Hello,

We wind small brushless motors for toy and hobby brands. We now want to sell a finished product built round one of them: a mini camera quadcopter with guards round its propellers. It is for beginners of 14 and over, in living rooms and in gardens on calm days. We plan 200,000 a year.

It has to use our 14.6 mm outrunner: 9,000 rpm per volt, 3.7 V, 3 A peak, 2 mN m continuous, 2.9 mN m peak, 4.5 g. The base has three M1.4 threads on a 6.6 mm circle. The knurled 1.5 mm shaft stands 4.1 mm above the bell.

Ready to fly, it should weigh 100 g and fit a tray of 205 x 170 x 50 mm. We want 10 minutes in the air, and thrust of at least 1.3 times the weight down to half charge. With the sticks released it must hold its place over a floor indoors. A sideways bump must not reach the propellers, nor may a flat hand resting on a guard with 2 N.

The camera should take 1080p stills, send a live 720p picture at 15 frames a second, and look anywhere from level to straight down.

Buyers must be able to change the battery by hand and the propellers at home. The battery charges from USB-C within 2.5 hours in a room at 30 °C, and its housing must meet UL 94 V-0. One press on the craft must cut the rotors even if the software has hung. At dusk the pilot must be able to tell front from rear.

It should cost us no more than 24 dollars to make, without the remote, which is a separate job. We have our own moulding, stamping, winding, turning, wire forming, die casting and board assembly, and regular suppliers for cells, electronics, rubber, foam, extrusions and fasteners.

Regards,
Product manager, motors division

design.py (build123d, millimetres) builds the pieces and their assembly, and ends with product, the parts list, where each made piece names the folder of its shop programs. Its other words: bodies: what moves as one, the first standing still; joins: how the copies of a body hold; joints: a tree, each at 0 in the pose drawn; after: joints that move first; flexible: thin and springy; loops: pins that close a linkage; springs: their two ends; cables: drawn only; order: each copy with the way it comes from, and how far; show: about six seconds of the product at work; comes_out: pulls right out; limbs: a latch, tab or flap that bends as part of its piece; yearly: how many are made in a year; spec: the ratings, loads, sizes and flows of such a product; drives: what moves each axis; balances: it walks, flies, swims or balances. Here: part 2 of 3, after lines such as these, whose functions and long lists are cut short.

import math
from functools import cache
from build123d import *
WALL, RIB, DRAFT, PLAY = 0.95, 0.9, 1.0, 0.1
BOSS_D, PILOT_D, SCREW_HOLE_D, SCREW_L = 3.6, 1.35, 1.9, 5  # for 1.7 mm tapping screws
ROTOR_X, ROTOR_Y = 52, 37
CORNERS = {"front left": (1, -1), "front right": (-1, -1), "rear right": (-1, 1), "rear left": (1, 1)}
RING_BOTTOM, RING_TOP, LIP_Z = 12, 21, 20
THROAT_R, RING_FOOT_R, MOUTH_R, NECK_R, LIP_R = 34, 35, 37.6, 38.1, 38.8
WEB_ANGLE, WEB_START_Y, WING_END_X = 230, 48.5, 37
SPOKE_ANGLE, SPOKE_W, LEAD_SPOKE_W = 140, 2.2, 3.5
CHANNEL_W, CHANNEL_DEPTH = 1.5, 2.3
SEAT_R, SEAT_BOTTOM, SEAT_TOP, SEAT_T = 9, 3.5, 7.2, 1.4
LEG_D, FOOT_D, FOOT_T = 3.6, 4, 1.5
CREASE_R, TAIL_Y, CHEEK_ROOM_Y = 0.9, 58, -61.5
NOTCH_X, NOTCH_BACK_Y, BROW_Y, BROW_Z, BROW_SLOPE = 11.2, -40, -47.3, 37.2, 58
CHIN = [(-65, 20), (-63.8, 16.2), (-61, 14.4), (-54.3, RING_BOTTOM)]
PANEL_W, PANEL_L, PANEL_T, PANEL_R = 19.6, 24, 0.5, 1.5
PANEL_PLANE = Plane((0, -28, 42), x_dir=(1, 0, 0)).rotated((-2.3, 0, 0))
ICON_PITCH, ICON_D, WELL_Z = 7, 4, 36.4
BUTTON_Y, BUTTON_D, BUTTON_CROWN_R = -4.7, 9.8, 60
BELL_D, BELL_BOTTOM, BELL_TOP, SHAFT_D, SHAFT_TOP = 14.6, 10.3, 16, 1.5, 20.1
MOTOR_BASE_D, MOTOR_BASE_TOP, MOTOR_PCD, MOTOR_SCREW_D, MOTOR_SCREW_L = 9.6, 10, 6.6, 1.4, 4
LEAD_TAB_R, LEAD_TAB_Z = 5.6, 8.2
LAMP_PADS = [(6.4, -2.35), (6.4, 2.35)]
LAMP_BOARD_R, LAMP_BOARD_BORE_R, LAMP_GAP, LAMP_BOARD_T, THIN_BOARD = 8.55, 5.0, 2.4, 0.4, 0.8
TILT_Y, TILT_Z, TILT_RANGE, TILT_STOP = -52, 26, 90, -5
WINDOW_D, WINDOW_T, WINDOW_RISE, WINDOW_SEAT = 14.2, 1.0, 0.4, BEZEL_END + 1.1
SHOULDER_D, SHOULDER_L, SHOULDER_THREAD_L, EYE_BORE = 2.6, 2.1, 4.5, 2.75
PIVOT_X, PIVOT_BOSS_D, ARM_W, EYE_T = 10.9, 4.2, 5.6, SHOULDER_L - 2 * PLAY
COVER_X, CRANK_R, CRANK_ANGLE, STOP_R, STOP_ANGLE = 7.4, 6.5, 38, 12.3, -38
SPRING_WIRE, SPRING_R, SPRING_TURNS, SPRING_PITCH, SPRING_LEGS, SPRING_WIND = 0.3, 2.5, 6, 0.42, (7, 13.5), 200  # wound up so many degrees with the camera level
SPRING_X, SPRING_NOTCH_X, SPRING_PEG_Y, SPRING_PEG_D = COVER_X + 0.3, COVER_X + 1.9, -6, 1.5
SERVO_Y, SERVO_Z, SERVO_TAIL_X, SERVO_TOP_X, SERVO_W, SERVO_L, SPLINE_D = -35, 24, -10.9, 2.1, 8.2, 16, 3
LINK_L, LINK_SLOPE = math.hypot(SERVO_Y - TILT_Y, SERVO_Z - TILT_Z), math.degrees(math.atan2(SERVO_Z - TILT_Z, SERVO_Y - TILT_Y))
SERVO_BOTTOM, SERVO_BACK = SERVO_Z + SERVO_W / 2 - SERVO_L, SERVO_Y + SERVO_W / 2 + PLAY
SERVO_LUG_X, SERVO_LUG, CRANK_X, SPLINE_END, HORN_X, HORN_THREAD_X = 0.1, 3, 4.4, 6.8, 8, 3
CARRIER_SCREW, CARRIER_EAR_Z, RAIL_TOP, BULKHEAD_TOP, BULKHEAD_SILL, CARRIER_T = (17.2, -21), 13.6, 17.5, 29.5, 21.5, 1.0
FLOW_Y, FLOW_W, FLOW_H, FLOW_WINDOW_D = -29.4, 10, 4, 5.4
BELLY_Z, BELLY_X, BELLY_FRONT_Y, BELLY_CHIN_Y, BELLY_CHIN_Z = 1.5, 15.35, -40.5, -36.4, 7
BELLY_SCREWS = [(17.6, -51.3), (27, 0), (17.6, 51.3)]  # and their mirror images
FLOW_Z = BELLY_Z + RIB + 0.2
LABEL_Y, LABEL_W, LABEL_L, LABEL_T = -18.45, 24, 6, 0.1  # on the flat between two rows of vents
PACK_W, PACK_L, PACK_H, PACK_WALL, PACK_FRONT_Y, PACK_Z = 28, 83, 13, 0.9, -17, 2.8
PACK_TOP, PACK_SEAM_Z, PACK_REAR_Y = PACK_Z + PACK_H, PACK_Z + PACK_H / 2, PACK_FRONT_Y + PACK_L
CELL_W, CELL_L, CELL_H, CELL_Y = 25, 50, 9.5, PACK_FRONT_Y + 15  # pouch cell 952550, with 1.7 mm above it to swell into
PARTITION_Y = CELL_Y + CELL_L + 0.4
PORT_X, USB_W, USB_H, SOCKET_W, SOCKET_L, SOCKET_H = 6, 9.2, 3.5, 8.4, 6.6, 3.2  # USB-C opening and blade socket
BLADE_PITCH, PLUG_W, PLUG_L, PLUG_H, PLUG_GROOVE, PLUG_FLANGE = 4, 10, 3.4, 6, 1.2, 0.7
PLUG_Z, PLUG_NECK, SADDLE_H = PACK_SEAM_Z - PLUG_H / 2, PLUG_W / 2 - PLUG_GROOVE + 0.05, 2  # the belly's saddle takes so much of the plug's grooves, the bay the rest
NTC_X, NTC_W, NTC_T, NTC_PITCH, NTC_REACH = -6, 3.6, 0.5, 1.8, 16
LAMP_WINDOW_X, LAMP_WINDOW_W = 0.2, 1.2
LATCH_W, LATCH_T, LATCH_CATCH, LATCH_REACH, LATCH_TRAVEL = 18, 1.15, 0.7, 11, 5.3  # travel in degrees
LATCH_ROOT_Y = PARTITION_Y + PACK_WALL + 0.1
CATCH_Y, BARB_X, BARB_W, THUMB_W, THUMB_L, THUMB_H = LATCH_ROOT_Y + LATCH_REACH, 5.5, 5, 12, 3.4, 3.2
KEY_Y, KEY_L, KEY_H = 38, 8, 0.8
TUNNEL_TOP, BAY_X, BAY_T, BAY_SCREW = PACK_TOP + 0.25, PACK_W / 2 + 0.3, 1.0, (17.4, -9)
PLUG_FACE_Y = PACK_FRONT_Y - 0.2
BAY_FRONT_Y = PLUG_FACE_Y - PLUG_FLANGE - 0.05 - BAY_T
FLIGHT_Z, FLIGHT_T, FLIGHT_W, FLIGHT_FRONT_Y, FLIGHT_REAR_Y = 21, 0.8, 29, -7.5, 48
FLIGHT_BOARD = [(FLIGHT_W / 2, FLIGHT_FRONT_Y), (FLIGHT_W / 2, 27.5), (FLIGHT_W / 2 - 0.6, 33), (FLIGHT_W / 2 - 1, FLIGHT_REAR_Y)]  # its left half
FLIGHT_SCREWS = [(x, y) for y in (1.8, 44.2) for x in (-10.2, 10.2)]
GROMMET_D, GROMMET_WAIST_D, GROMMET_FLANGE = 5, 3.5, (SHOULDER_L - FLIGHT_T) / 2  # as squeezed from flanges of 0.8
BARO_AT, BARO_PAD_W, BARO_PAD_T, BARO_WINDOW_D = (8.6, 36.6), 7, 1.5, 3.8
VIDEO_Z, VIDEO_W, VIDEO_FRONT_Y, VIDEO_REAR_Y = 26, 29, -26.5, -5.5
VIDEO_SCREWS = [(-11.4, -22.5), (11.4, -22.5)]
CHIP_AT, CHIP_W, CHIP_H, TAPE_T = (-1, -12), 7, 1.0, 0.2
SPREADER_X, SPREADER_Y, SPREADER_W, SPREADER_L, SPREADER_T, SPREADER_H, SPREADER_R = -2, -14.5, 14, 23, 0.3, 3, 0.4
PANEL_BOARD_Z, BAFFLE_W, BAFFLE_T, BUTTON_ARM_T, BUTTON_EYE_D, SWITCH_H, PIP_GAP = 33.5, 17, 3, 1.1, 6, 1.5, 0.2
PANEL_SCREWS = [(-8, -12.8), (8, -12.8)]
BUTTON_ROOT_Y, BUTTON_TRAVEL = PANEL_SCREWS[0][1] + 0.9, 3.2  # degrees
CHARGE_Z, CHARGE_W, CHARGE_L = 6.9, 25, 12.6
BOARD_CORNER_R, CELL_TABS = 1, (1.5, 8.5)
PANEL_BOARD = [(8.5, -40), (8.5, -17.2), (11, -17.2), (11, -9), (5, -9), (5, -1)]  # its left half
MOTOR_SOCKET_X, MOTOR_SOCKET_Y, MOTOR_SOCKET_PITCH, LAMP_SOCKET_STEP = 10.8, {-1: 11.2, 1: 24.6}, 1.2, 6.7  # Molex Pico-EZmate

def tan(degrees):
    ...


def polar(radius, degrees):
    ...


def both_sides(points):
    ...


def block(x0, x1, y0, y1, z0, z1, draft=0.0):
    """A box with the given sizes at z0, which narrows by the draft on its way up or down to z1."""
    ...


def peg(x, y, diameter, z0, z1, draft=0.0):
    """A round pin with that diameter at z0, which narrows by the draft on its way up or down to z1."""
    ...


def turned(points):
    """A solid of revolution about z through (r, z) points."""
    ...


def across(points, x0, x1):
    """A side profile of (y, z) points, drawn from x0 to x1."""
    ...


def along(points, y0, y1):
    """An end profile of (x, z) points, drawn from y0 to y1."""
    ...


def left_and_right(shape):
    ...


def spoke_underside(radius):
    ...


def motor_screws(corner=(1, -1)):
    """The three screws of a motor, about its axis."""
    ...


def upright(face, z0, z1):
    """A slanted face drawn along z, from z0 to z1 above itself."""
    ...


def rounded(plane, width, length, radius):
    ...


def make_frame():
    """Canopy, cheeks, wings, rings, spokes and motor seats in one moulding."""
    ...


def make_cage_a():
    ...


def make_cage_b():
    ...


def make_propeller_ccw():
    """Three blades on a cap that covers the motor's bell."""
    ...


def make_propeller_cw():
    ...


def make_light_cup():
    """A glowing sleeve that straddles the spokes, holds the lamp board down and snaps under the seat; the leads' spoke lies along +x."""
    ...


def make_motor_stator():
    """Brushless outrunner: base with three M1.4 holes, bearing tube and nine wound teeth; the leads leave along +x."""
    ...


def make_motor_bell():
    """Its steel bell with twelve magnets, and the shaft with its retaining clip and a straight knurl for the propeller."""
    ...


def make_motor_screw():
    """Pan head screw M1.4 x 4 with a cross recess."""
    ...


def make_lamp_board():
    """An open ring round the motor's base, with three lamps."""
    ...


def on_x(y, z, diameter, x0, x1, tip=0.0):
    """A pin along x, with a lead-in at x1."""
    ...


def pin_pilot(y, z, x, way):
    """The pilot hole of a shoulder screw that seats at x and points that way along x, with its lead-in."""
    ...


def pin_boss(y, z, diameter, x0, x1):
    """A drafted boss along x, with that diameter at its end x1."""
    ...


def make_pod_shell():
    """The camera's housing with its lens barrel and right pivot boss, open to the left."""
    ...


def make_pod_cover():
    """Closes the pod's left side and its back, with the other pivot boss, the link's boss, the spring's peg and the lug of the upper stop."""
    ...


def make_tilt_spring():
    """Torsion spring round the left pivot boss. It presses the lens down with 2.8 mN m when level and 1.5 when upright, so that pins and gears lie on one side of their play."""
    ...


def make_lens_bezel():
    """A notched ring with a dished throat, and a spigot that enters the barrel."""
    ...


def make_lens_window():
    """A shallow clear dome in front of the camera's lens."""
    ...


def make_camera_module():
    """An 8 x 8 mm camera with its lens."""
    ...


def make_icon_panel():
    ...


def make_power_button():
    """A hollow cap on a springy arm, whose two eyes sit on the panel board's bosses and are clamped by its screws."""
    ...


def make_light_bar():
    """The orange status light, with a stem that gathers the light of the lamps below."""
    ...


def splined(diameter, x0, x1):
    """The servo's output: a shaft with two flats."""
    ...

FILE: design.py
def make_servo_case():
    """A 2 g servo, built about its output axis."""
    half, bottom = SERVO_W / 2, SERVO_BOTTOM - SERVO_Z
    with BuildPart() as part:
        add(block(SERVO_TAIL_X, SERVO_TOP_X, -half, half, bottom, half))
        fillet(part.edges().filter_by(Axis.X), 0.5)
        add(block(SERVO_LUG_X, SERVO_LUG_X + 0.9, -3, 3, bottom - SERVO_LUG, half + SERVO_LUG))
        add([on_x(0, 0, SERVO_W - 0.8, SERVO_TOP_X, CRANK_X - 0.3), on_x(0, -4.2, 3.6, SERVO_TOP_X, CRANK_X - 0.6)])
        add([on_x(0, z, 1.4, SERVO_LUG_X, SERVO_LUG_X + 1) for z in (bottom - 1.7, half + 1.7)], mode=Mode.SUBTRACT)
        add(on_x(0, 0, SPLINE_D + 0.06, SERVO_LUG_X, CRANK_X), mode=Mode.SUBTRACT)
    return part.part


def make_servo_output():
    with BuildPart() as part:
        add(on_x(0, 0, SPLINE_D, SERVO_LUG_X + 0.05, CRANK_X))
        add(splined(SPLINE_D, CRANK_X, SPLINE_END))
        add(on_x(0, 0, MOTOR_SCREW_D, HORN_THREAD_X, SPLINE_END), mode=Mode.SUBTRACT)
    return part.part


@cache
def make_crank():
    """Keyed on the servo's flats and screwed; its boss has the same throw as the pod's."""
    pin, face = polar(CRANK_R, CRANK_ANGLE), COVER_X - 1.3
    with BuildPart() as part:
        with BuildSketch(Plane.YZ.offset(face)):
            SlotCenterPoint((pin[0] / 2, pin[1] / 2), pin, BOSS_D + 0.4)
        extrude(amount=COVER_X - face)
        add([Rot(0, 90, 0) * peg(0, 0, SPLINE_D + 2.4, COVER_X, CRANK_X, DRAFT), on_x(0, 0, SPLINE_D + 1.4, COVER_X, HORN_X), pin_boss(*pin, BOSS_D, face, COVER_X - SHOULDER_THREAD_L)])
        add([splined(SPLINE_D + 0.02, CRANK_X, SPLINE_END), on_x(0, 0, MOTOR_SCREW_D + 0.2, CRANK_X, HORN_X), pin_pilot(*pin, COVER_X, -1)], mode=Mode.SUBTRACT)
    return part.part


@cache
def make_link():
    """Joins the crank's pin to the pod's."""
    with BuildPart() as part:
        with BuildSketch(Plane.YZ.offset(COVER_X + PLAY)):
            Rectangle(LINK_L, 1.8, align=(Align.MIN, Align.CENTER))
            with Locations((0, 0), (LINK_L, 0)):
                Circle(EYE_BORE / 2 + 1)
                Circle(EYE_BORE / 2, mode=Mode.SUBTRACT)
        extrude(amount=EYE_T)
    return part.part


@cache
def make_camera_carrier():
    """A fork that makes one unit of pod, servo and flow camera, which is screwed into the frame and plugged in before the belly closes."""
    inner, low, front, side = PIVOT_X + PLAY, RING_BOTTOM, SERVO_Y - SERVO_W / 2 - PLAY - CARRIER_T, FLOW_W / 2 + PLAY
    shelf, shelf_y = FLOW_Z + FLOW_H, FLOW_Y - side - CARRIER_T
    stop_y, stop_z = polar(STOP_R, STOP_ANGLE + TILT_STOP)
    with BuildPart() as part:
        # Arms, rails and ears
        with BuildSketch(Plane.YZ.offset(inner - 0.5)):
            with Locations((TILT_Y, TILT_Z)):
                Circle(ARM_W / 2)
            Polygon((TILT_Y - ARM_W / 2, TILT_Z), (TILT_Y - ARM_W / 2 - 0.15, low), (TILT_Y + ARM_W / 2 + 0.15, low), (TILT_Y + ARM_W / 2, TILT_Z), align=None)
        extrude(amount=EYE_T + 1)
        add(block(inner + 0.03, inner + EYE_T - 0.03, TILT_Y - ARM_W, TILT_Y + ARM_W, TILT_Z + ARM_W / 2, low, -0.5), mode=Mode.INTERSECT)
        add(block(inner, inner + CARRIER_T, TILT_Y, SERVO_BACK + CARRIER_T, RAIL_TOP, low, -0.5))
        with BuildSketch(Plane.XY.offset(CARRIER_EAR_Z)):
            Polygon((inner + 0.3, SERVO_Y - 1), (CARRIER_SCREW[0] + 1.7, CARRIER_SCREW[1] - 0.9), (CARRIER_SCREW[0] - 1.5, CARRIER_SCREW[1] + 1.2), (inner + 0.3, SERVO_BACK + CARRIER_T + 0.5), align=None)
            with Locations(CARRIER_SCREW):
                Circle(BOSS_D / 2 + 0.2)
                Circle(SCREW_HOLE_D / 2, mode=Mode.SUBTRACT)
        extrude(amount=CARRIER_T)
        mirror(about=Plane.YZ)
        add(on_x(TILT_Y, TILT_Z, EYE_BORE, -15, 15), mode=Mode.SUBTRACT)
        # Bulkhead, cut down to a sill where link and lug pass, with the pod's stop and the post of the spring's long leg
        leg_x, leg_z = SPRING_X + SPRING_TURNS * SPRING_PITCH, TILT_Z - SPRING_R - SPRING_WIRE / 2
        add(block(-inner, inner, front, front + CARRIER_T, BULKHEAD_TOP, low, -0.5) - block(SERVO_TOP_X - 0.5, 15, -45, -35, BULKHEAD_SILL, 40, -DRAFT))
        add(block(leg_x - 0.9, inner, front, front + CARRIER_T, leg_z, low, -0.5))
        add(block(COVER_X - 1.4, COVER_X - 1.4 + CARRIER_T, TILT_Y + stop_y - 0.7, front + 0.5, TILT_Z + stop_z, low, -0.5))
        # Cradle of the servo, and the post that takes the link's thrust
        add(block(-inner - 0.5, inner + 0.5, SERVO_BACK, SERVO_BACK + CARRIER_T, RAIL_TOP - 0.5, low, -0.5))
        add(block(SERVO_TOP_X - 4, SERVO_TOP_X, SERVO_BACK, SERVO_BACK + CARRIER_T, SERVO_Z, low, -0.5))
        # Shelf of the flow camera, hung on the cradle's back wall and two ribs: one carries the servo, the other locates it
        add(across([(SERVO_BACK - 0.12, low + 0.1), (SERVO_BACK + CARRIER_T + 0.02, low + 0.1), (SERVO_BACK + CARRIER_T - 0.05, shelf), (SERVO_BACK - 0.2, shelf)], -side - CARRIER_T, side + CARRIER_T))
        for x, top in ((-side, SERVO_BOTTOM), (SERVO_TOP_X + 0.15, RAIL_TOP - 0.5)):
            add(block(x, x + CARRIER_T, shelf_y + 0.2, SERVO_BACK + 0.5, top, shelf + 0.5, -0.5))
        add(block(-side - CARRIER_T, side + CARRIER_T, shelf_y, SERVO_BACK + CARRIER_T - 0.05, shelf + CARRIER_T, shelf - 2) - block(-side, side, FLOW_Y - side, 0, shelf, 0))
    return part.part


def belly_tray(inset):
    """The belly's tray, or the room so far inside it, open at the top and the tail."""
    top, bottom, front = RING_BOTTOM + 2 * inset, BELLY_Z + inset, BELLY_FRONT_Y + inset
    lean = (RING_BOTTOM - BELLY_Z) * tan(1.5)
    with BuildPart() as part:
        with BuildSketch(Plane.YZ):
            Polygon((front, top), (front + 0.1, BELLY_CHIN_Z + 0.6 * inset), (BELLY_CHIN_Y + 0.25 * inset, bottom), (TAIL_Y + 5, bottom), (TAIL_Y + 5, top), align=None)
        extrude(amount=20, both=True)
        add(along([(inset - BELLY_X, top), (inset + lean - BELLY_X, bottom), (BELLY_X - lean - inset, bottom), (BELLY_X - inset, top)], -50, 70), mode=Mode.INTERSECT)
        fillet([edge for edge in part.edges() if edge.center().Z < top - 0.1 and edge.center().Y < TAIL_Y], 2.2 - inset)
    return part.part


def vents():
    """Slots in the floor, beside the flow camera and under the battery, and in the wings' covers. The bars between the floor's rows bear a thumb while the pack is out."""
    floor = [(x, FLOW_Y + 1, 13, 2.2) for x in (5.1, 8.4, 11.7)] + [(x, y, 19, width) for x, width in ((3.8, 6), (10.6, 4.4)) for y in (-5.5, 18.5, 42.5)]
    return [(side * x, *rest) for x, *rest in floor + [(x, 0, length, 2) for x, length in ((17.2, 24), (20.2, 19), (23.2, 14), (31.2, 10), (34.4, 8))] for side in (-1, 1)]


def plug_saddle():
    """A braced wall across the belly's floor, whose notch takes the foot of the battery plug's grooves: it bears the push and the pull of the pack."""
    root, top, side, lead = BELLY_Z + RIB - 0.1, PLUG_Z + SADDLE_H, PORT_X - PLUG_W / 2 - 0.4, 0.25
    neck = PLUG_NECK + 2 * PLAY  # the bay alone places the plug sideways
    with BuildPart() as part:
        add(block(side - RIB, BELLY_X, BAY_FRONT_Y + 0.04, BAY_FRONT_Y + BAY_T - 0.04, top, root, -0.5))
        chamfer(part.edges().filter_by(Axis.X).group_by(Axis.Z)[-1], lead, 2 * lead, reference=part.faces().sort_by(Axis.Z)[-1])
        notch = mirrored([(neck + lead, top), (neck + 0.03, top - 2 * lead), (neck, PLUG_Z - 0.05)])
        add(along([(PORT_X + x, z) for x, z in notch], BAY_FRONT_Y - 1, BAY_FRONT_Y + 2), mode=Mode.SUBTRACT)
        # Braces: one beside the plug, and one under it, which also shuts it in its slot
        brace = across([(BAY_FRONT_Y + 0.5, root), (BAY_FRONT_Y + 0.5, top - 2 * lead), (BAY_FRONT_Y - PLUG_L - 1, root + 1), (BAY_FRONT_Y - PLUG_L - 1.1, root)], -BELLY_X, BELLY_X)
        add(brace & block(side - RIB, side, BELLY_FRONT_Y, 0, top, root, -0.5))
        add(block(PORT_X + 1.6 - RIB / 2, PORT_X + 1.6 + RIB / 2, BAY_FRONT_Y - PLUG_L, BAY_FRONT_Y + 0.5, PLUG_Z - 0.05, root, -0.5))
    return part.part & belly_tray(RIB / 2)


@cache
def make_belly_shell():
    """Floor of the battery tunnel and covers of the wings. No lead ends on it."""
    floor, flange_z = BELLY_Z + RIB, RING_BOTTOM - RIB
    with BuildPart() as part:
        add(belly_tray(0) & block(-20, 20, -50, TAIL_Y, 0, RING_BOTTOM, -0.01))
        with BuildSketch(Plane.XY.offset(flange_z)):
            Rectangle(2 * (WING_END_X + RIB), -2 * CHIN[-1][0] - 0.2)
            with GridLocations(2 * ROTOR_X, 2 * ROTOR_Y, 2, 2):
                Circle(THROAT_R + 0.5, mode=Mode.SUBTRACT)
            with Locations((0, BELLY_FRONT_Y)):
                Rectangle(2 * NOTCH_X + 0.2, 30, align=(Align.CENTER, Align.MAX), mode=Mode.SUBTRACT)
            with Locations(*both_sides(BELLY_SCREWS)):
                Circle(SCREW_HOLE_D / 2, mode=Mode.SUBTRACT)
        extrude(amount=RIB)
        add(belly_tray(RIB), mode=Mode.SUBTRACT)
        # Saddle of the battery plug, rails for the pack, and lips that locate the shell between the rings
        add(plug_saddle())
        add(left_and_right(block(7.15, 8.05, PACK_FRONT_Y + 1, TAIL_Y - 1.5, floor - 0.1, PACK_Z)))
        for y in (-ROTOR_Y, ROTOR_Y):
            add(left_and_right(block(BELLY_X + 0.15, BELLY_X + 0.15 + RIB, y - 3, y + 3, RING_BOTTOM - 0.5, RING_BOTTOM + 1.5)))
        # Flared window of the flow camera, and vents
        add(Pos(0, FLOW_Y) * turned([(0, BELLY_Z), (FLOW_WINDOW_D / 2 + 0.6, BELLY_Z), (FLOW_WINDOW_D / 2, floor - 0.4), (FLOW_WINDOW_D / 2, floor), (0, floor)]), mode=Mode.SUBTRACT)
        with BuildSketch():
            for x, y, length, width in vents():
                with Locations((x, y)):
                    SlotOverall(length, width, rotation=90)
        extrude(amount=RING_BOTTOM + 1, mode=Mode.SUBTRACT)
    return part.part


@cache
def make_battery_bay():
    """Roof of the battery tunnel, between the pack and all wiring. It holds the plug, steers the pack's nose onto it, and takes the latch's barbs."""
    top, outer, step_y, end_y = TUNNEL_TOP + BAY_T, BAY_X + BAY_T, PARTITION_Y, CATCH_Y + 1.8
    nose_y = PACK_FRONT_Y + 9
    with BuildPart() as part:
        with BuildSketch(Plane.XY.offset(TUNNEL_TOP)):
            Polygon(*mirrored([(outer, BAY_FRONT_Y), (outer, step_y), (BAY_X - 0.1, step_y + 2), (BAY_X - 0.1, end_y)]), align=None)
            with Locations(*both_sides([(BAY_SCREW[0] - 1, BAY_SCREW[1])])):
                SlotOverall(BOSS_D + 2.4, BOSS_D + 0.4)
            with Locations(*both_sides([BAY_SCREW])):
                Circle(SCREW_HOLE_D / 2, mode=Mode.SUBTRACT)
            # Vents, narrower than the battery's leads where these run; the key's way; the barbs' windows
            with Locations((0, 16.5)):
                with GridLocations(4.8, 20, 5, 2):
                    SlotOverall(18.5, 3.6, rotation=90, mode=Mode.SUBTRACT)
            with Locations(*both_sides([(x, 45.5) for x in (4.8, 9.6)])):
                SlotOverall(16.5, 3.6, rotation=90, mode=Mode.SUBTRACT)
            with Locations((0, PACK_FRONT_Y + 6.5)):
                with GridLocations(2.4, 1, 10, 1):
                    SlotOverall(12, 1.2, rotation=90, mode=Mode.SUBTRACT)
            with Locations((0, KEY_Y - 0.6)):
                Rectangle(2, 30, align=(Align.CENTER, Align.MIN), mode=Mode.SUBTRACT)
            with Locations(*both_sides([(BARB_X, CATCH_Y + PLAY)])):
                Rectangle(BARB_W + 1, 3.4, align=(Align.CENTER, Align.MAX), mode=Mode.SUBTRACT)
        extrude(amount=BAY_T)
        # Skirts; at the nose they close in on the pack, and at the rear they stand on the belly
        add(left_and_right(block(BAY_X, outer, BAY_FRONT_Y, step_y, TUNNEL_TOP - 1.4, TUNNEL_TOP)))
        add(left_and_right(block(BAY_X + 0.05, outer - 0.05, step_y - 5, step_y - 0.05, RING_BOTTOM, TUNNEL_TOP, -0.6)))
        guide = [(PACK_W / 2 + 0.05, BAY_FRONT_Y + 0.05), (outer - 0.05, BAY_FRONT_Y + 0.05), (outer - 0.05, nose_y + 5), (BAY_X + 0.2, nose_y + 5), (PACK_W / 2 + 0.05, nose_y)]
        add(left_and_right(Solid.extrude_taper(Face(Wire.make_polygon([(x, y, RING_BOTTOM + PLAY) for x, y in guide])), (0, 0, TUNNEL_TOP - RING_BOTTOM - PLAY), -0.6)))
        # End wall, down to the belly's saddle; the plug's grooves slide up its slot
        low = PLUG_Z + SADDLE_H + 2 * PLAY
        wall = along([(-outer + 0.1, top), (-outer + 0.1, RING_BOTTOM + 1), (-3, RING_BOTTOM + 1), (-0.5, low), (PORT_X + PLUG_W / 2 + 1.5, low), (PACK_W / 2, RING_BOTTOM + PLAY), (outer - 0.1, RING_BOTTOM + PLAY), (outer - 0.1, top)], BAY_FRONT_Y - 1, BAY_FRONT_Y + 2)
        add(wall & block(-20, 20, BAY_FRONT_Y + 0.04, BAY_FRONT_Y + BAY_T - 0.04, low, TUNNEL_TOP, -0.5))
        add(along([(PORT_X + x, z) for x, z in mirrored([(PLUG_NECK + 0.6, low), (PLUG_NECK + 0.05, low + 0.8), (PLUG_NECK, PLUG_Z + PLUG_H + 0.05)])], BAY_FRONT_Y - 1, BAY_FRONT_Y + 2), mode=Mode.SUBTRACT)
    return part.part


def pack_half(inset, end_z):
    """Half of the battery case from the seam to end_z, or the room so far inside it."""
    way = math.copysign(1, end_z - PACK_SEAM_Z)
    with BuildPart() as part:
        with BuildSketch(Plane((0, PACK_FRONT_Y + PACK_L / 2, PACK_SEAM_Z), x_dir=(1, 0, 0), z_dir=(0, 0, way))):
            RectangleRounded(PACK_W - 2 * inset, PACK_L - 2 * inset, 2.2 - inset)
        extrude(amount=PACK_H / 2 - inset, taper=DRAFT)
        fillet(part.edges().group_by(Axis.Z)[-1 if way > 0 else 0], 1.6 - inset)
    return part.part


def pack_ports():
    """Openings in the pack's front: USB-C, the window of the charge lamp, and the seat of the blade socket's nose."""
    ports = [(-PORT_X, USB_W, USB_H, 0.4), (LAMP_WINDOW_X, LAMP_WINDOW_W, 2.4, 0.4), (PORT_X, SOCKET_W + PLAY, SOCKET_H + 0.2, 0.1)]
    return [Solid.extrude(rounded(Plane((x, PACK_FRONT_Y - 1, PACK_SEAM_Z), x_dir=(1, 0, 0), z_dir=(0, 1, 0)), *sizes), (0, 1.05 + PACK_WALL + 0.05, 0)) for x, *sizes in ports]


def partition(end_z):
    """Half of the wall that shuts the cell's room off from the latch's."""
    return block(-PACK_W, PACK_W, PARTITION_Y, PARTITION_Y + PACK_WALL, PACK_SEAM_Z, end_z, -0.5) & pack_half(PACK_WALL / 2, end_z)


@cache
def make_battery_tray():
    """The pack's lower half, with ribs for the charge board, the latch's stop and a finger hole."""
    floor, inner, back = PACK_Z + PACK_WALL, PACK_W / 2 - PACK_WALL, PACK_REAR_Y - PACK_WALL
    stop_z = PACK_TOP - LATCH_T - (back - LATCH_ROOT_Y) * tan(LATCH_TRAVEL) - 0.15
    with BuildPart() as part:
        add(pack_half(0, PACK_Z))
        add([pack_half(PACK_WALL, PACK_Z), *pack_ports()], mode=Mode.SUBTRACT)
        add(partition(PACK_Z))
        add(block(-LATCH_W / 2 - 0.7, LATCH_W / 2 + 0.7, back, PACK_REAR_Y + 0.05, PACK_SEAM_Z - 0.1, stop_z, 0.5))  # stops the latch
        # The floor of the latch's room is open, so that a fingertip hooks behind the rear wall
        add(upright(rounded(Plane((0, (LATCH_ROOT_Y + back) / 2, PACK_Z)), PACK_W - 6, back - LATCH_ROOT_Y - 2.4, 2), -1, 1.2), mode=Mode.SUBTRACT)
        add(block(-inner - 0.3, inner + 0.3, CELL_Y - 1.1, CELL_Y - 0.2, CHARGE_Z + FLIGHT_T - 0.1, floor - 0.1, -0.5) & pack_half(PACK_WALL / 2, PACK_Z))
        for y in (PACK_FRONT_Y + 3, CELL_Y - 4.5):
            add(left_and_right(block(inner - 1.7, inner + 0.3, y, y + PACK_WALL, CHARGE_Z, floor - 0.1, -0.5) & pack_half(PACK_WALL / 2, PACK_Z)))
    return part.part


@cache
def make_battery_lid():
    """The pack's upper half, with the latch that catches in the bay's roof and tongues that locate it for welding."""
    roof, inner, end_y = PACK_TOP - LATCH_T, PACK_W / 2 - PACK_WALL, PACK_REAR_Y + 0.4
    with BuildPart() as part:
        add(pack_half(0, PACK_TOP))
        add([pack_half(PACK_WALL, PACK_TOP), *pack_ports()], mode=Mode.SUBTRACT)
        add(partition(PACK_TOP))
        # Tongues; the front three hold the charge board down, and the port holds its fourth corner by the USB-C socket
        back, tip = PACK_REAR_Y - PACK_WALL, CHARGE_Z + FLIGHT_T + 0.05
        reach = pack_half(PACK_WALL / 2, PACK_TOP) + block(0.1 - inner, inner - 0.1, PACK_FRONT_Y, back - 0.1, PACK_SEAM_Z, tip, 0.5)
        first, second = (block(inner - 1.4, inner + 0.4, y, y + 1, tip, PACK_TOP, -0.5) & reach for y in (PACK_FRONT_Y + 3, CELL_Y - 4.5))
        add([first, *left_and_right(second)])
        add(left_and_right(block(LATCH_W / 2 + 1.1, inner - 1, back - 1, back + 0.4, tip, PACK_TOP, -0.5) & reach))
        add(block(-LATCH_W / 2 - 1, LATCH_W / 2 + 1, LATCH_ROOT_Y, PACK_REAR_Y + 1, PACK_SEAM_Z - 1, PACK_TOP + 1, 0.5), mode=Mode.SUBTRACT)
        add(block(-LATCH_W / 2, LATCH_W / 2, PARTITION_Y + 0.3, end_y, roof, PACK_TOP))
        top = TUNNEL_TOP + LATCH_CATCH
        add(left_and_right(across([(CATCH_Y, PACK_TOP), (CATCH_Y, top), (CATCH_Y - 0.5, top), (CATCH_Y - 3, PACK_TOP)], BARB_X - BARB_W / 2, BARB_X + BARB_W / 2)))
        add(block(-THUMB_W / 2, THUMB_W / 2, end_y - THUMB_L, end_y, PACK_TOP, PACK_TOP + THUMB_H, DRAFT))
        add(block(1 - THUMB_W / 2, THUMB_W / 2 - 1, end_y - THUMB_L + 1, end_y - 1, roof, PACK_TOP + THUMB_H - 1, DRAFT), mode=Mode.SUBTRACT)
        # Key: the pack goes in only the right way up
        add(block(-0.5, 0.5, KEY_Y, KEY_Y + KEY_L, PACK_TOP - 0.1, PACK_TOP + KEY_H, DRAFT))
    return part.part


def make_cell():
    """Lithium polymer pouch 952550 with its two tabs, which reach the charge board."""
    floor = PACK_Z + PACK_WALL
    with BuildPart() as part:
        add(block(-CELL_W / 2, CELL_W / 2, CELL_Y, CELL_Y + CELL_L, floor, floor + CELL_H))
        fillet(part.edges().filter_by(Axis.Y), 2)
        add([block(x - 1.5, x + 1.5, CELL_Y - 3.8, CELL_Y + 1, CHARGE_Z + FLIGHT_T, CHARGE_Z + FLIGHT_T + 0.2) for x in CELL_TABS])
    return part.part


def make_thermistor():
    """Film thermistor, taped on the cell and away from the charger's heat; its two leads lie on the charge board."""
    low, high = CHARGE_Z + FLIGHT_T, PACK_Z + PACK_WALL + CELL_H
    with BuildPart() as part:
        with BuildSketch(Plane.YZ.offset(NTC_X)):
            with BuildLine():
                FilletPolyline(*[(CELL_Y + y, z + NTC_T / 2) for y, z in ((-2.2, low), (-1, low), (-1, high), (NTC_REACH, high))], radius=1)
            trace(line_width=NTC_T)
        extrude(amount=NTC_W / 2, both=True)
        add([block(x - 0.25, x + 0.25, CELL_Y - 3.8, CELL_Y - 2, low, low + 0.2) for x in (NTC_X - NTC_PITCH / 2, NTC_X + NTC_PITCH / 2)])
    return part.part


def blades(stations):
    """Both blades, or their slots, through (y, thickness, height) sections."""
    def section(x, y, thickness, height):
        return Wire.make_polygon([(x + u * thickness / 2, y, PACK_SEAM_Z + v * height / 2) for u, v in ((-1, -1), (1, -1), (1, 1), (-1, 1))])

    return [Solid.make_loft([section(PORT_X + side * BLADE_PITCH / 2, *station) for station in stations], True) for side in (-1, 1)]


def make_pack_socket():
    """Two-blade battery socket, 4 mm pitch, with funnels that lead to its recessed contacts."""
    front = PACK_FRONT_Y + 0.1
    with BuildPart() as part:
        add(block(PORT_X - SOCKET_W / 2, PORT_X + SOCKET_W / 2, front, front + SOCKET_L, CHARGE_Z + FLIGHT_T, CHARGE_Z + FLIGHT_T + SOCKET_H))
        add(blades([(front, 1.9, 2.8), (front + 1.2, 0.66, 2.4), (front + SOCKET_L - 0.8, 0.66, 2.4)]), mode=Mode.SUBTRACT)
    return part.part


def make_battery_plug():
    """Its mate, with pointed blades and a groove on each side."""
    half, z0, z1 = PLUG_W / 2, PLUG_Z, PLUG_Z + PLUG_H
    with BuildPart() as part:
        add(block(PORT_X - half, PORT_X + half, BAY_FRONT_Y - 0.05 - PLUG_L, PLUG_FACE_Y, z0, z1))
        add([block(x, x + PLUG_GROOVE, BAY_FRONT_Y - 0.05, PLUG_FACE_Y - PLUG_FLANGE, z0, z1) for x in (PORT_X - half, PORT_X + half - PLUG_GROOVE)], mode=Mode.SUBTRACT)
        add(blades([(PLUG_FACE_Y, 0.6, 1.8), (PLUG_FACE_Y + 4.4, 0.6, 1.8), (PLUG_FACE_Y + 5.4, 0.2, 1)]))
    return part.part


def make_flow_module():
    """Downward camera for optical flow, with its socket on top."""
    half = FLOW_W / 2
    with BuildPart() as part:
        add(block(-half, half, -half, half, FLOW_Z, FLOW_Z + FLOW_H))
        add(block(-3, 3, 0.6, 4.6, FLOW_Z + FLOW_H, FLOW_Z + FLOW_H + 2))
        add(turned([(0, FLOW_Z - 0.75), (1.2, FLOW_Z - 0.6), (1.4, FLOW_Z - 0.9), (2.2, FLOW_Z - 0.9), (2.2, FLOW_Z), (0, FLOW_Z)]))
    return part.part


def board(outline, holes, hole_d, thickness):
    """A bare circuit board with rounded corners; its underside lies at z = 0."""
    with BuildPart() as part:
        with BuildSketch() as sketch:
            Polygon(*outline, align=None)
            fillet(sketch.vertices(), BOARD_CORNER_R)
            if holes:
                with Locations(*holes):
                    Circle(hole_d / 2, mode=Mode.SUBTRACT)
        extrude(amount=thickness)
    return part.part


def mirrored(half):
    return half + [(-x, y) for x, y in reversed(half)]


def oblong(width, y0, y1):
    return mirrored([(width / 2, y0), (width / 2, y1)])


def make_flight_board():
    return board(mirrored(FLIGHT_BOARD), FLIGHT_SCREWS, GROMMET_WAIST_D, FLIGHT_T)


def make_video_board():
    return board(oblong(VIDEO_W, VIDEO_FRONT_Y, VIDEO_REAR_Y), VIDEO_SCREWS, SCREW_HOLE_D, THIN_BOARD)


def make_panel_board():
    return board(mirrored(PANEL_BOARD), PANEL_SCREWS, SCREW_HOLE_D, THIN_BOARD)


def make_charge_board():
    front = PACK_FRONT_Y + PACK_WALL + 0.2
    return board(oblong(CHARGE_W, front, front + CHARGE_L), [], 0, FLIGHT_T)


def make_grommet():
    """Silicone damping grommet for the flight board, as its screw squeezes it."""
    flange, waist, bore = GROMMET_D / 2, GROMMET_WAIST_D / 2, SHOULDER_D / 2
    with BuildPart() as part:
        add(turned([(bore, -GROMMET_FLANGE), (flange, -GROMMET_FLANGE), (flange, 0), (waist, 0), (waist, FLIGHT_T), (flange, FLIGHT_T), (flange, FLIGHT_T + GROMMET_FLANGE), (bore, FLIGHT_T + GROMMET_FLANGE)]))
    return part.part


def make_light_baffle():
    """Open-cell foam, squeezed 30% under the wells, that keeps each lamp's light to its own icon."""
    with BuildPart() as part:
        with BuildSketch():
            RectangleRounded(BAFFLE_W, PANEL_L, 1)
            with GridLocations(ICON_PITCH, ICON_PITCH, 2, 3):
                Circle(ICON_D / 2, mode=Mode.SUBTRACT)
        extrude(amount=BAFFLE_T)
    return part.part


def make_barometer_ring():
    """Double-sided foam tape with a window, which stands round the barometer and keeps all adhesive off its port."""
    with BuildPart() as part:
        with BuildSketch():
            RectangleRounded(BARO_PAD_W, BARO_PAD_W, 1)
            Circle(BARO_WINDOW_D / 2, mode=Mode.SUBTRACT)
        extrude(amount=BARO_PAD_T)
    return part.part

def make_barometer_pad():
    """Dry open-cell foam on that ring: it passes the air's pressure, and keeps the rotors' wash and the status lamp's light out."""
    with BuildPart() as part:
        with BuildSketch():
            RectangleRounded(BARO_PAD_W, BARO_PAD_W, 1)
        extrude(amount=BARO_PAD_T)
    return part.part


def make_video_processor():
    """Wi-Fi processor with its flash and frame memory in one package."""
    with BuildPart() as part:
        Box(CHIP_W, CHIP_W, CHIP_H, align=(Align.CENTER, Align.CENTER, Align.MIN))
    return part.part


def make_thermal_tape():
    """Double-sided thermal tape between that chip and the spreader."""
    with BuildPart() as part:
        Box(CHIP_W, CHIP_W, TAPE_T, align=(Align.CENTER, Align.CENTER, Align.MIN))
    return part.part


def make_heat_spreader():
    """An aluminium channel that passes the video processor's heat to the air between the nose and the vents."""
    with BuildPart() as part:
        with BuildSketch(Plane.XZ):
            with Locations((0, SPREADER_H)):
                RectangleRounded(SPREADER_W, 2 * SPREADER_H, SPREADER_R + SPREADER_T)
                RectangleRounded(SPREADER_W - 2 * SPREADER_T, 2 * (SPREADER_H - SPREADER_T), SPREADER_R, mode=Mode.SUBTRACT)
                Rectangle(SPREADER_W, SPREADER_H, align=(Align.CENTER, Align.MIN), mode=Mode.SUBTRACT)
        extrude(amount=SPREADER_L / 2, both=True)
    return part.part


def make_foot_pad():
    with BuildPart() as part:
        with BuildSketch():
            Circle(FOOT_D / 2)
        extrude(amount=FOOT_T)
    return part.part


def make_warning_label():
    """Printed film under the belly that warns against reaching into the rotors."""
    with BuildPart() as part:
        with BuildSketch():
            RectangleRounded(LABEL_W, LABEL_L, 1)
        extrude(amount=LABEL_T)
    return part.part


def make_tapping_screw():
    """Pan head tapping screw 1.7 x 5, with a cross recess."""
    with BuildPart() as part:
        add(turned([(0, -SCREW_L), (0.15, -SCREW_L), (0.85, 1.36 - SCREW_L), (0.85, 0), (1.6, 0), (1.6, 0.8), (1.1, 1.4), (0, 1.4)]))
        with PolarLocations(0, 2, angular_range=180):
            add(block(-0.9, 0.9, -0.18, 0.18, 0.6, 2), mode=Mode.SUBTRACT)
    return part.part


def make_shoulder_screw():
    """Tapping screw, 1.7 mm, whose shoulder seats on the boss: a pivot pin, or the sleeve that sets a grommet's squeeze."""
    tip, shoulder = -SHOULDER_L - SHOULDER_THREAD_L, SHOULDER_D / 2
    with BuildPart() as part:
        add(turned([(0, tip), (0.5, tip), (0.85, tip + 0.6), (0.85, -SHOULDER_L), (shoulder, -SHOULDER_L), (shoulder, 0), (2.1, 0), (2.1, 0.6), (1.7, 1), (0, 1)]))
        with PolarLocations(0, 2, angular_range=180):
            add(block(-0.9, 0.9, -0.18, 0.18, 0.1, 2), mode=Mode.SUBTRACT)
    return part.part


def at_rotor(corner, angle=0.0):
    return Pos(corner[0] * ROTOR_X, corner[1] * ROTOR_Y) * Rot(0, 0, angle)


def at_seat(corner):
    """A rotor's axis, with +x along the spoke that carries the leads."""
    x, y = polar(1, SPOKE_ANGLE)
    return at_rotor(corner, math.degrees(math.atan2(-corner[1] * y, corner[0] * x)))


def from_below(x, y, z):
    return Pos(x, y, z) * Rot(180, 0, 0)


FRONT_LEFT, FRONT_RIGHT, REAR_RIGHT, REAR_LEFT = CORNERS.values()
AT_POD, AT_SERVO = Pos(0, TILT_Y, TILT_Z), Pos(0, SERVO_Y, SERVO_Z)
AT_CHIP = Pos(*CHIP_AT, VIDEO_Z + THIN_BOARD)
PIN_Y, PIN_Z = polar(CRANK_R, CRANK_ANGLE)

if __name__ == "__main__":
    stator, bell, motor_screw, lamp_board = make_motor_stator(), make_motor_bell(), make_motor_screw(), make_lamp_board()
    cage_b, propeller_cw, grommet, foot = make_cage_b(), make_propeller_cw(), make_grommet(), make_foot_pad()
    screw, shoulder_screw = make_tapping_screw(), make_shoulder_screw()
    assembly = Compound(children=[
        Location() * make_frame(),  # Frame-1
        Location() * make_belly_shell(),  # Belly shell-1
        Location() * make_battery_bay(),  # Battery bay-1
        Location() * make_camera_carrier(),  # Camera carrier-1
        PANEL_PLANE.location * Pos(0, 0, -PANEL_T) * make_icon_panel(),  # Icon panel-1
        Location() * make_power_button(),  # Power button-1
        Location() * make_light_bar(),  # Light bar-1
        *[at_rotor(corner, angle) * make_cage_a() for corner, angle in ((FRONT_LEFT, 0), (REAR_RIGHT, 180))],  # Cage A
        *[at_rotor(corner, angle) * cage_b for corner, angle in ((FRONT_RIGHT, 0), (REAR_LEFT, 180))],  # Cage B
        *[at_seat(corner) * stator for corner in CORNERS.values()],  # Motor stator
        *[at_seat(corner) * bell for corner in CORNERS.values()],  # Motor bell
        *[at_rotor(corner) * from_below(x, y, SEAT_TOP - SEAT_T) * motor_screw for corner in CORNERS.values() for x, y in motor_screws(corner)],  # Motor screw
        *[at_rotor(corner, angle) * propeller_cw for corner, angle in ((FRONT_LEFT, 180), (REAR_RIGHT, 195))],  # Propeller CW
        *[at_rotor(corner, angle) * make_propeller_ccw() for corner, angle in ((FRONT_RIGHT, 20), (REAR_LEFT, 20))],  # Propeller CCW
        *[at_seat(corner) * make_light_cup() for corner in (FRONT_LEFT, FRONT_RIGHT)],  # Green cup
        *[at_seat(corner) * make_light_cup() for corner in (REAR_RIGHT, REAR_LEFT)],  # Red cup
        *[at_seat(corner) * Pos(0, 0, SEAT_TOP) * lamp_board for corner in CORNERS.values()],  # Lamp board
        AT_POD * make_pod_shell(),  # Pod shell-1
        AT_POD * make_pod_cover(),  # Pod cover-1
        AT_POD * make_lens_bezel(),  # Lens bezel-1
        AT_POD * Pos(0, WINDOW_SEAT, 0) * Rot(90, 0, 0) * make_lens_window(),  # Lens window-1
        AT_POD * make_camera_module(),  # Camera module-1
        AT_SERVO * make_servo_case(),  # Servo case-1
        AT_SERVO * make_servo_output(),  # Servo output-1
        AT_SERVO * make_crank(),  # Crank-1
        AT_SERVO * Pos(HORN_X, 0) * Rot(0, 90, 0) * motor_screw,  # Horn screw-1
        AT_POD * Pos(0, PIN_Y, PIN_Z) * Rot(LINK_SLOPE, 0, 0) * make_link(),  # Link-1
        AT_POD * Pos(SPRING_X, 0) * Rot(0, 90, 0) * make_tilt_spring(),  # Tilt spring-1
        *[AT_POD * Pos(side * (PIVOT_X + SHOULDER_L), 0) * Rot(0, side * 90, 0) * shoulder_screw for side in (1, -1)],  # Pivot screw
        *[place * Pos(COVER_X + SHOULDER_L, PIN_Y, PIN_Z) * Rot(0, 90, 0) * shoulder_screw for place in (AT_POD, AT_SERVO)],  # Pivot screw
        Pos(0, 0, FLIGHT_Z) * make_flight_board(),  # Flight board-1
        *[Pos(x, y, FLIGHT_Z) * grommet for x, y in FLIGHT_SCREWS],  # Grommet
        Pos(*BARO_AT, FLIGHT_Z + FLIGHT_T) * make_barometer_ring(),  # Barometer ring-1
        Pos(*BARO_AT, FLIGHT_Z + FLIGHT_T + BARO_PAD_T) * make_barometer_pad(),  # Barometer pad-1
        Pos(0, 0, VIDEO_Z) * make_video_board(),  # Video board-1
        AT_CHIP * make_video_processor(),  # Video processor-1
        AT_CHIP * Pos(0, 0, CHIP_H) * make_thermal_tape(),  # Thermal tape-1
        Pos(SPREADER_X, SPREADER_Y, VIDEO_Z + THIN_BOARD + CHIP_H + TAPE_T) * make_heat_spreader(),  # Heat spreader-1
        Pos(0, 0, PANEL_BOARD_Z) * make_panel_board(),  # Panel board-1
        Pos(0, PANEL_PLANE.origin.Y, PANEL_BOARD_Z + THIN_BOARD) * make_light_baffle(),  # Light baffle-1
        Pos(0, FLOW_Y) * make_flow_module(),  # Flow module-1
        Location() * make_battery_plug(),  # Battery plug-1
        Location() * make_battery_tray(),  # Battery tray-1
        Location() * make_battery_lid(),  # Battery lid-1
        Location() * make_cell(),  # Cell-1
        Location() * make_thermistor(),  # Thermistor-1
        Pos(0, 0, CHARGE_Z) * make_charge_board(),  # Charge board-1
        Location() * make_pack_socket(),  # Pack socket-1
        *[at_rotor(corner) * foot for corner in CORNERS.values()],  # Foot pad
        Pos(0, LABEL_Y, BELLY_Z - LABEL_T) * make_warning_label(),  # Warning label-1
        *[from_below(x, y, PANEL_BOARD_Z) * screw for x, y in PANEL_SCREWS],  # Screw
        *[from_below(x, y, VIDEO_Z) * screw for x, y in VIDEO_SCREWS],  # Screw
        *[from_below(x, y, RING_BOTTOM - RIB) * screw for x, y in both_sides(BELLY_SCREWS)],  # Screw
        *[from_below(x, y, CARRIER_EAR_Z) * screw for x, y in both_sides([CARRIER_SCREW])],  # Screw
        *[from_below(x, y, TUNNEL_TOP) * screw for x, y in both_sides([BAY_SCREW])],  # Screw
        *[from_below(x, y, FLIGHT_Z - GROMMET_FLANGE) * shoulder_screw for x, y in FLIGHT_SCREWS],  # Board screw
    ])


def copies(name, count, first=1):
    return [f"{name}-{k}" for k in range(first, first + count)]


def made(folder, material, finish):
    return {"folder": folder, "material": material, "finish": finish}


def thread(male, start, end):
    return {"male": male, "d": MOTOR_SCREW_D, "pitch": 0.3, "from": list(start), "to": list(end)}


def cable(diameter, colour, *stations):
    """Stations are (point, direction) on the frame, or (body, point, direction)."""
    return {"d": diameter, "finish": f"{colour} plastic", "through": [[s[0] if len(s) == 3 else "frame", list(s[-2]), list(s[-1])] for s in stations]}


def harness(colours, *stations, twists=(0,)):
    """Cores side by side, from -x to +x: 1 mm apart in their plugs and in a twist, and touching elsewhere. Twists turn the row about y at the first stations; the last holds from there on."""
    rows = [*(polar(1, angle) for angle in twists), *[polar(0.62, twists[-1])] * (len(stations) - len(twists) - 1), polar(1, twists[-1])]
    places = [k - (len(colours) - 1) / 2 for k in range(len(colours))]
    return [cable(0.6, colour, *(((x + place * u, y, z + place * w), way) for ((x, y, z), way), (u, w) in zip(stations, rows))) for place, colour in zip(places, colours)]


def rotor_leads(corner):
    """Three phases and, above them, two lamp leads: down through the seat, along the spoke's channel, through the wing to their two sockets."""
    side, seat, leads = corner[0], at_seat(corner), []
    slope = (RING_BOTTOM - SEAT_BOTTOM) / (THROAT_R - SEAT_R)

    def on_seat(point, way):
        return (seat * Pos(point)).position, (seat * Pos(way)).position - seat.position

    # Diameter, colour, start, place across the channel and under its roof, step to its socket, pin
    cores = [(0.7, "red", (LEAD_TAB_R, -0.7, LEAD_TAB_Z), -0.36, 1.5, 0, -1), (0.7, "yellow", (LEAD_TAB_R, 0.7, LEAD_TAB_Z), 0.36, 1.5, 0, 1), (0.7, "blue", (LEAD_TAB_R - 0.4, 0, LEAD_TAB_Z), 0, 0.85, 0, 0),
             (0.4, "white", (*LAMP_PADS[0], SEAT_TOP), -0.3, 0.35, LAMP_SOCKET_STEP, 0.5), (0.4, "black", (*LAMP_PADS[1], SEAT_TOP), 0.3, 0.35, LAMP_SOCKET_STEP, -0.5)]
    for diameter, colour, start, offset, drop, step, pin in cores:
        run = [on_seat((r, offset, spoke_underside(r) + CHANNEL_DEPTH - drop), (1, 0, slope if r > SEAT_R else 0.1)) for r in (SEAT_R - 1.4, SEAT_R + 4, THROAT_R - 3, THROAT_R + 2)]
        bend = on_seat((start[0], (start[1] + offset) / 2, run[0][0].Z + SEAT_R - 1.4 - start[0]), (0, offset - start[1], -3))
        pin_y, lift = MOTOR_SOCKET_Y[corner[1]] + step - side * pin * MOTOR_SOCKET_PITCH, 1.15 - drop
        if corner[1] < 0:
            wing = [((side * 22 - offset, -4, 14.6 + lift), (0, 1, 0)), ((side * 20.5 - offset, 4.5, 16.4 + lift), (-side * 0.5, 1, 0.4))]
            wing += [((side * 15.4 - offset, 14.6, 19.6), (-side * 0.4, 1, 0.1))] if step else []
        else:
            wing = [((side * 19, 11.6 - side * offset, 16 + lift), (-side, 0.2, 0.5)), ((side * 15.2 - offset, 17, 18.2 + lift), (-side * 0.2, 1, 0.1))]
            wing += [((side * 14.8 - offset, 25, 19.5) if step else (side * 13.9 - offset, pin_y - 3.4, 18.7), (-side * 0.1, 1, 0.15))]
        leads.append(cable(diameter, colour, on_seat(start, DOWN), *[bend] * (not step), *run, *wing, ((side * MOTOR_SOCKET_X, pin_y, FLIGHT_Z - 0.8), (-side, 0, 0.2))))
    return leads


def battery_lead(colour, blade_x, pad):
    """From the plug over the bay's roof to its pad, in a bow that lets the plug down out of its slot."""
    y, bow_x = BAY_FRONT_Y - PLUG_L / 2 - 0.2, pad[0] - 1.2
    bow = [((blade_x - 0.6, y - 0.3, 17), (-0.25, 0, 1)), ((bow_x + 0.6, -16.4, 21.6), (-0.4, 1, 0)), ((bow_x, -9.2, 18.2), (0, 1, -0.1))]
    return cable(1.5, colour, ((blade_x, y, PACK_SEAM_Z + PLUG_H / 2), UP), *bow, ((*pad, FLIGHT_Z - 0.4), (0.3, 0.7, 1)))


def to_flight_socket(x, y):
    """The end of a harness: ahead between the two boards, round the flight board's front edge and into a socket under it."""
    low, high = FLIGHT_Z - 1.4, FLIGHT_Z + 2.8
    return [((x, y + 2.4, high), AHEAD), ((x, y - 2, high), AHEAD), ((x, y - 4.1, (low + high) / 2), DOWN), ((x, y - 2, low), BACK), ((x, y, low), BACK)]


GREY, SILVER = "#b4b6b9 plastic", "#d6d7d9 plastic"
MOTOR = "brushless outrunner motor, bell 14.6 mm, 9000 rpm/V, 3.7 V 3 A, knurled 1.5 mm shaft"
SERVO = "micro servo 2 g, 3.3 to 5 V, 13 mN m at 3.3 V, with gearbox and potentiometer"
SMALL_SCREW = {"bought": "pan head screw M1.4x4 with nylon locking patch", "material": "steel", "finish": "blackened steel", "grams": 0.06, "threads": [thread(True, (0, 0, 0), (0, 0, -MOTOR_SCREW_L))]}
SHOULDER_SCREW = {"bought": "shoulder tapping screw for plastics, thread 1.7 x 4.5, shoulder 2.6 x 2.1", "material": "steel", "finish": "zinc steel", "grams": 0.24,
                  "threads": [{"male": True, "d": 1.7, "pitch": -0.765, "from": [0, 0, -SHOULDER_L], "to": [0, 0, -SHOULDER_L - SHOULDER_THREAD_L]}]}
BATTERY = ["Battery tray-1", "Battery lid-1", "Cell-1", "Thermistor-1", "Charge board-1", "Pack socket-1"]
POD = ["Pod shell-1", "Pod cover-1", "Lens bezel-1", "Lens window-1", "Camera module-1", *copies("Pivot screw", 3)]
PROPELLERS = ["Propeller CW-1", "Propeller CCW-1", "Propeller CW-2", "Propeller CCW-2"]
CUPS, CAGES = copies("Green cup", 2) + copies("Red cup", 2), copies("Cage A", 2) + copies("Cage B", 2)
UP, DOWN, LEFT, RIGHT, AHEAD, BACK = [0, 0, 1], [0, 0, -1], [1, 0, 0], [-1, 0, 0], [0, -1, 0], [0, 1, 0]


def spin(degrees):
    """Diagonal rotors turn the same way."""
    return {f"{name} rotor": degrees * x * y for name, (x, y) in CORNERS.items()}


product = {
    "name": "M2 caged camera quadcopter",
    "yearly": 200000,
    "pieces": {
        "Frame": made("frame", "ABS", GREY),
        "Belly shell": made("belly_shell", "ABS", "#8c8e91 plastic"),
        "Battery bay": made("battery_bay", "ABS", "#55575a plastic"),
        "Camera carrier": made("camera_carrier", "ABS", "#55575a plastic"),
        "Icon panel": made("icon_panel", "PC", "black plastic"),
        "Power button": made("power_button", "ABS", GREY),
        "Light bar": made("light_bar", "PC", "#d9621e plastic"),
        "Cage A": made("cage_a", "PP-GF30", "black plastic"),
        "Cage B": made("cage_b", "PP-GF30", "black plastic"),
        "Propeller CW": made("propeller_cw", "PP", "#4a4a4c plastic"),
        "Propeller CCW": made("propeller_ccw", "PP", "#4a4a4c plastic"),
        "Green cup": made("light_cup", "PC", "#7df01e plastic"),
        "Red cup": made("light_cup", "PC", "#ee1c1c plastic"),
        "Pod shell": made("pod_shell", "ABS", SILVER),
        "Pod cover": made("pod_cover", "ABS", SILVER),
        "Lens bezel": made("lens_bezel", "ABS", "#a2a3a6 plastic"),
        "Lens window": made("lens_window", "PC", "clear"),
        "Crank": made("crank", "acetal (POM)", "white plastic"),
        "Link": made("link", "PA6", "black plastic"),
        "Tilt spring": {**made("tilt_spring", "spring steel", "steel"), "flexible": True},
        "Heat spreader": made("heat_spreader", "aluminium 1050-H14", "aluminium"),
        "Battery tray": made("battery_tray", "PC-ABS V0", "#55575a plastic"),
        "Battery lid": made("battery_lid", "PC-ABS V0", "#55575a plastic"),
        "Flight board": {"folder": "flight_board", "material": "FR4"},
        "Video board": {"folder": "video_board", "material": "FR4"},
        "Panel board": {"folder": "panel_board", "material": "FR4"},
        "Lamp board": {"folder": "lamp_board", "material": "FR4"},
        "Charge board": {"folder": "charge_board", "material": "FR4"},
        "Light baffle": made("light_baffle", "foam", "black foam"),
        "Barometer ring": made("barometer_ring", "foam", "black foam"),
        "Barometer pad": made("barometer_pad", "foam", "black foam"),
        "Foot pad": made("foot_pad", "foam", "black foam"),
        "Motor stator": {"bought": MOTOR, "material": "steel", "finish": "copper", "grams": 2.7,
                         "threads": [thread(False, (x, y, SEAT_TOP), (x, y, MOTOR_BASE_TOP)) for x, y in (polar(MOTOR_PCD / 2, 60 + 120 * k) for k in range(3))]},
        "Motor bell": {"bought": MOTOR, "material": "steel", "finish": "stainless steel", "grams": 1.8},
        "Motor screw": SMALL_SCREW,
        "Horn screw": SMALL_SCREW,
        "Servo case": {"bought": SERVO, "material": "ABS", "finish": "black plastic", "grams": 1.9},
        "Servo output": {"bought": SERVO, "material": "acetal (POM)", "finish": "white plastic", "grams": 0.1, "threads": [thread(False, (SPLINE_END, 0, 0), (HORN_THREAD_X, 0, 0))]},
        "Camera module": {"bought": "camera module 1080p with JPEG encoder, 8 x 8 mm, 3.3 V, with 16-way ribbon 8.5 mm wide", "material": "PC", "finish": "#2c4256 plastic", "grams": 0.6},
        "Video processor": {"bought": "Wi-Fi processor ESP32-S3-PICO-1-N8R8, 8 MB PSRAM, 3.3 V 0.8 W", "material": "PPS-GF40", "finish": "black plastic", "grams": 0.1},
        "Thermal tape": {"bought": "double-sided thermal pad 7 x 7 x 0.2, 1.5 W/mK", "material": "silicone", "finish": "white rubber", "grams": 0.02},
        "Flow module": {"bought": "optical flow sensor module, 3.3 V", "material": "PC", "finish": "black plastic", "grams": 0.7},
        "Cell": {"bought": "lithium polymer pouch cell 952550, 3.7 V 1100 mAh 25C", "material": "aluminium", "finish": "aluminium", "grams": 22},
        "Thermistor": {"bought": "film thermistor NTC 10k, B 3435, 25 x 3.6 x 0.5, leads at 1.8 pitch", "material": "PET", "finish": "#b06a1c plastic", "grams": 0.05},
        "Pack socket": {"bought": "two-blade battery socket 15 A", "material": "PA6", "finish": "black plastic", "grams": 0.3},
        "Battery plug": {"bought": "two-blade battery plug 15 A", "material": "PA6", "finish": "black plastic", "grams": 0.5},
        "Grommet": {"bought": "silicone damping grommet for a 3.5 mm hole, bore 2.6", "material": "silicone", "finish": "#3070c0 rubber", "grams": 0.03},
        "Screw": {"bought": "TAPPING 1.7x5"},
        "Warning label": {"bought": "printed self-adhesive warning label 24 x 6 x 0.1", "material": "PET", "finish": "yellow plastic", "grams": 0.02},
        "Board screw": SHOULDER_SCREW,
        "Pivot screw": SHOULDER_SCREW,
    },
    "bodies": {
        "frame": ["Frame-1"],
        **{f"{name} rotor": [f"Motor bell-{k + 1}", PROPELLERS[k]] for k, name in enumerate(CORNERS)},
        "pod": POD,
        "crank": ["Servo output-1", "Crank-1", "Horn screw-1", "Pivot screw-4"],
        "link": ["Link-1"],
        "battery": BATTERY,
    },
    "joins": [
        ["Light bar-1", "Frame-1", "glue"],
        *([piece, "Frame-1", "snap"] for piece in (*CAGES, *CUPS)),
        *([propeller, f"Motor bell-{k + 1}", "press"] for k, propeller in enumerate(PROPELLERS)),
        *([piece, "Pod shell-1", "glue"] for piece in ("Pod cover-1", "Lens bezel-1", "Camera module-1")),
        ["Lens window-1", "Lens bezel-1", "glue"],
        # Walls carry these two; a dab of hot-melt, which peels off for a repair, takes up their play.
        *([piece, "Camera carrier-1", "glue"] for piece in ("Flow module-1", "Servo case-1")),
        ["Video processor-1", "Video board-1", "solder"],
        *(["Thermal tape-1", piece, "glue"] for piece in ("Video processor-1", "Heat spreader-1")),
        # Adhesive backing or double-sided tape, without its thickness
        *([piece, "Frame-1", "glue"] for piece in ("Icon panel-1", *copies("Foot pad", 4))),
        ["Warning label-1", "Belly shell-1", "glue"],
        *(["Barometer ring-1", piece, "glue"] for piece in ("Flight board-1", "Barometer pad-1")),
        ["Light baffle-1", "Panel board-1", "glue"],
        ["Cell-1", "Battery tray-1", "glue"],
        ["Thermistor-1", "Cell-1", "glue"],
        ["Cell-1", "Charge board-1", "solder"],
        ["Thermistor-1", "Charge board-1", "solder"],
        ["Pack socket-1", "Charge board-1", "solder"],
        ["Battery lid-1", "Battery tray-1", "weld"],  # ultrasonic; the seam is drawn as welded, without its energy director
    ],
    "joints": [
        *({"name": f"{name} rotor", "type": "hinge", "on": "frame", "moves": f"{name} rotor", "at": [x * ROTOR_X, y * ROTOR_Y, BELL_TOP], "axis": UP} for name, (x, y) in CORNERS.items()),
        # Lifted by hand, the pod's lug lands on the carrier 5 degrees above level; pushed down, its barrel meets the same rib.
        {"name": "camera tilt", "type": "hinge", "on": "frame", "moves": "pod", "at": [0, TILT_Y, TILT_Z], "axis": LEFT, "range": [0, TILT_RANGE]},
        {"name": "servo", "type": "hinge", "on": "frame", "moves": "crank", "at": [CRANK_X, SERVO_Y, SERVO_Z], "axis": LEFT},  # turns as far as the pod, not all round
        {"name": "link pin", "type": "hinge", "on": "pod", "moves": "link", "at": [COVER_X + SHOULDER_L / 2, TILT_Y + PIN_Y, TILT_Z + PIN_Z], "axis": LEFT},
        {"name": "battery", "type": "slide", "on": "frame", "moves": "battery", "at": [0, CELL_Y + CELL_L / 2, PACK_SEAM_Z], "axis": BACK, "range": [0, PACK_L], "comes_out": True,
         "after": {"battery latch": LATCH_TRAVEL}},
    ],
    # Both bend along their length instead of turning about a root, and the key's range includes the stroke of its switch
    "limbs": [
        {"name": "battery latch", "of": "Battery lid-1", "box": [[-LATCH_W / 2 - 0.3, LATCH_ROOT_Y, PACK_TOP - LATCH_T - 0.2], [LATCH_W / 2 + 0.3, PACK_REAR_Y + 1, PACK_TOP + THUMB_H + 0.3]],
         "at": [0, LATCH_ROOT_Y, PACK_TOP - LATCH_T / 2], "axis": RIGHT, "range": [0, LATCH_TRAVEL]},
        {"name": "power key", "of": "Power button-1", "box": [[-5.4, BUTTON_ROOT_Y, PANEL_BOARD_Z], [5.4, BUTTON_Y + 5.4, 43]],
         "at": [0, BUTTON_ROOT_Y, PANEL_BOARD_Z + THIN_BOARD + BUTTON_ARM_T / 2], "axis": RIGHT, "range": [0, BUTTON_TRAVEL]},
    ],
    "loops": [{"between": ["link", "crank"], "at": [COVER_X + SHOULDER_L / 2, SERVO_Y + PIN_Y, SERVO_Z + PIN_Z], "axis": LEFT}],
    "springs": [{"copy": "Tilt spring-1", "from": ["pod", [SPRING_X, TILT_Y - SPRING_LEGS[0], TILT_Z - SPRING_R]], "to": ["frame", [SPRING_X + SPRING_TURNS * SPRING_PITCH, TILT_Y + SPRING_LEGS[1], TILT_Z - SPRING_R]]}],
    "drives": [
        *({"joint": f"{name} rotor", "by": [f"Motor stator-{k + 1}", f"Motor bell-{k + 1}"], "rated": 0.002, "peak": 0.0029, "speed": 22000 * 6} for k, name in enumerate(CORNERS)),
        {"joint": "camera tilt", "by": ["Servo case-1", "Servo output-1"], "rated": 0.007, "peak": 0.013, "speed": 40},
    ],
    "balances": True,
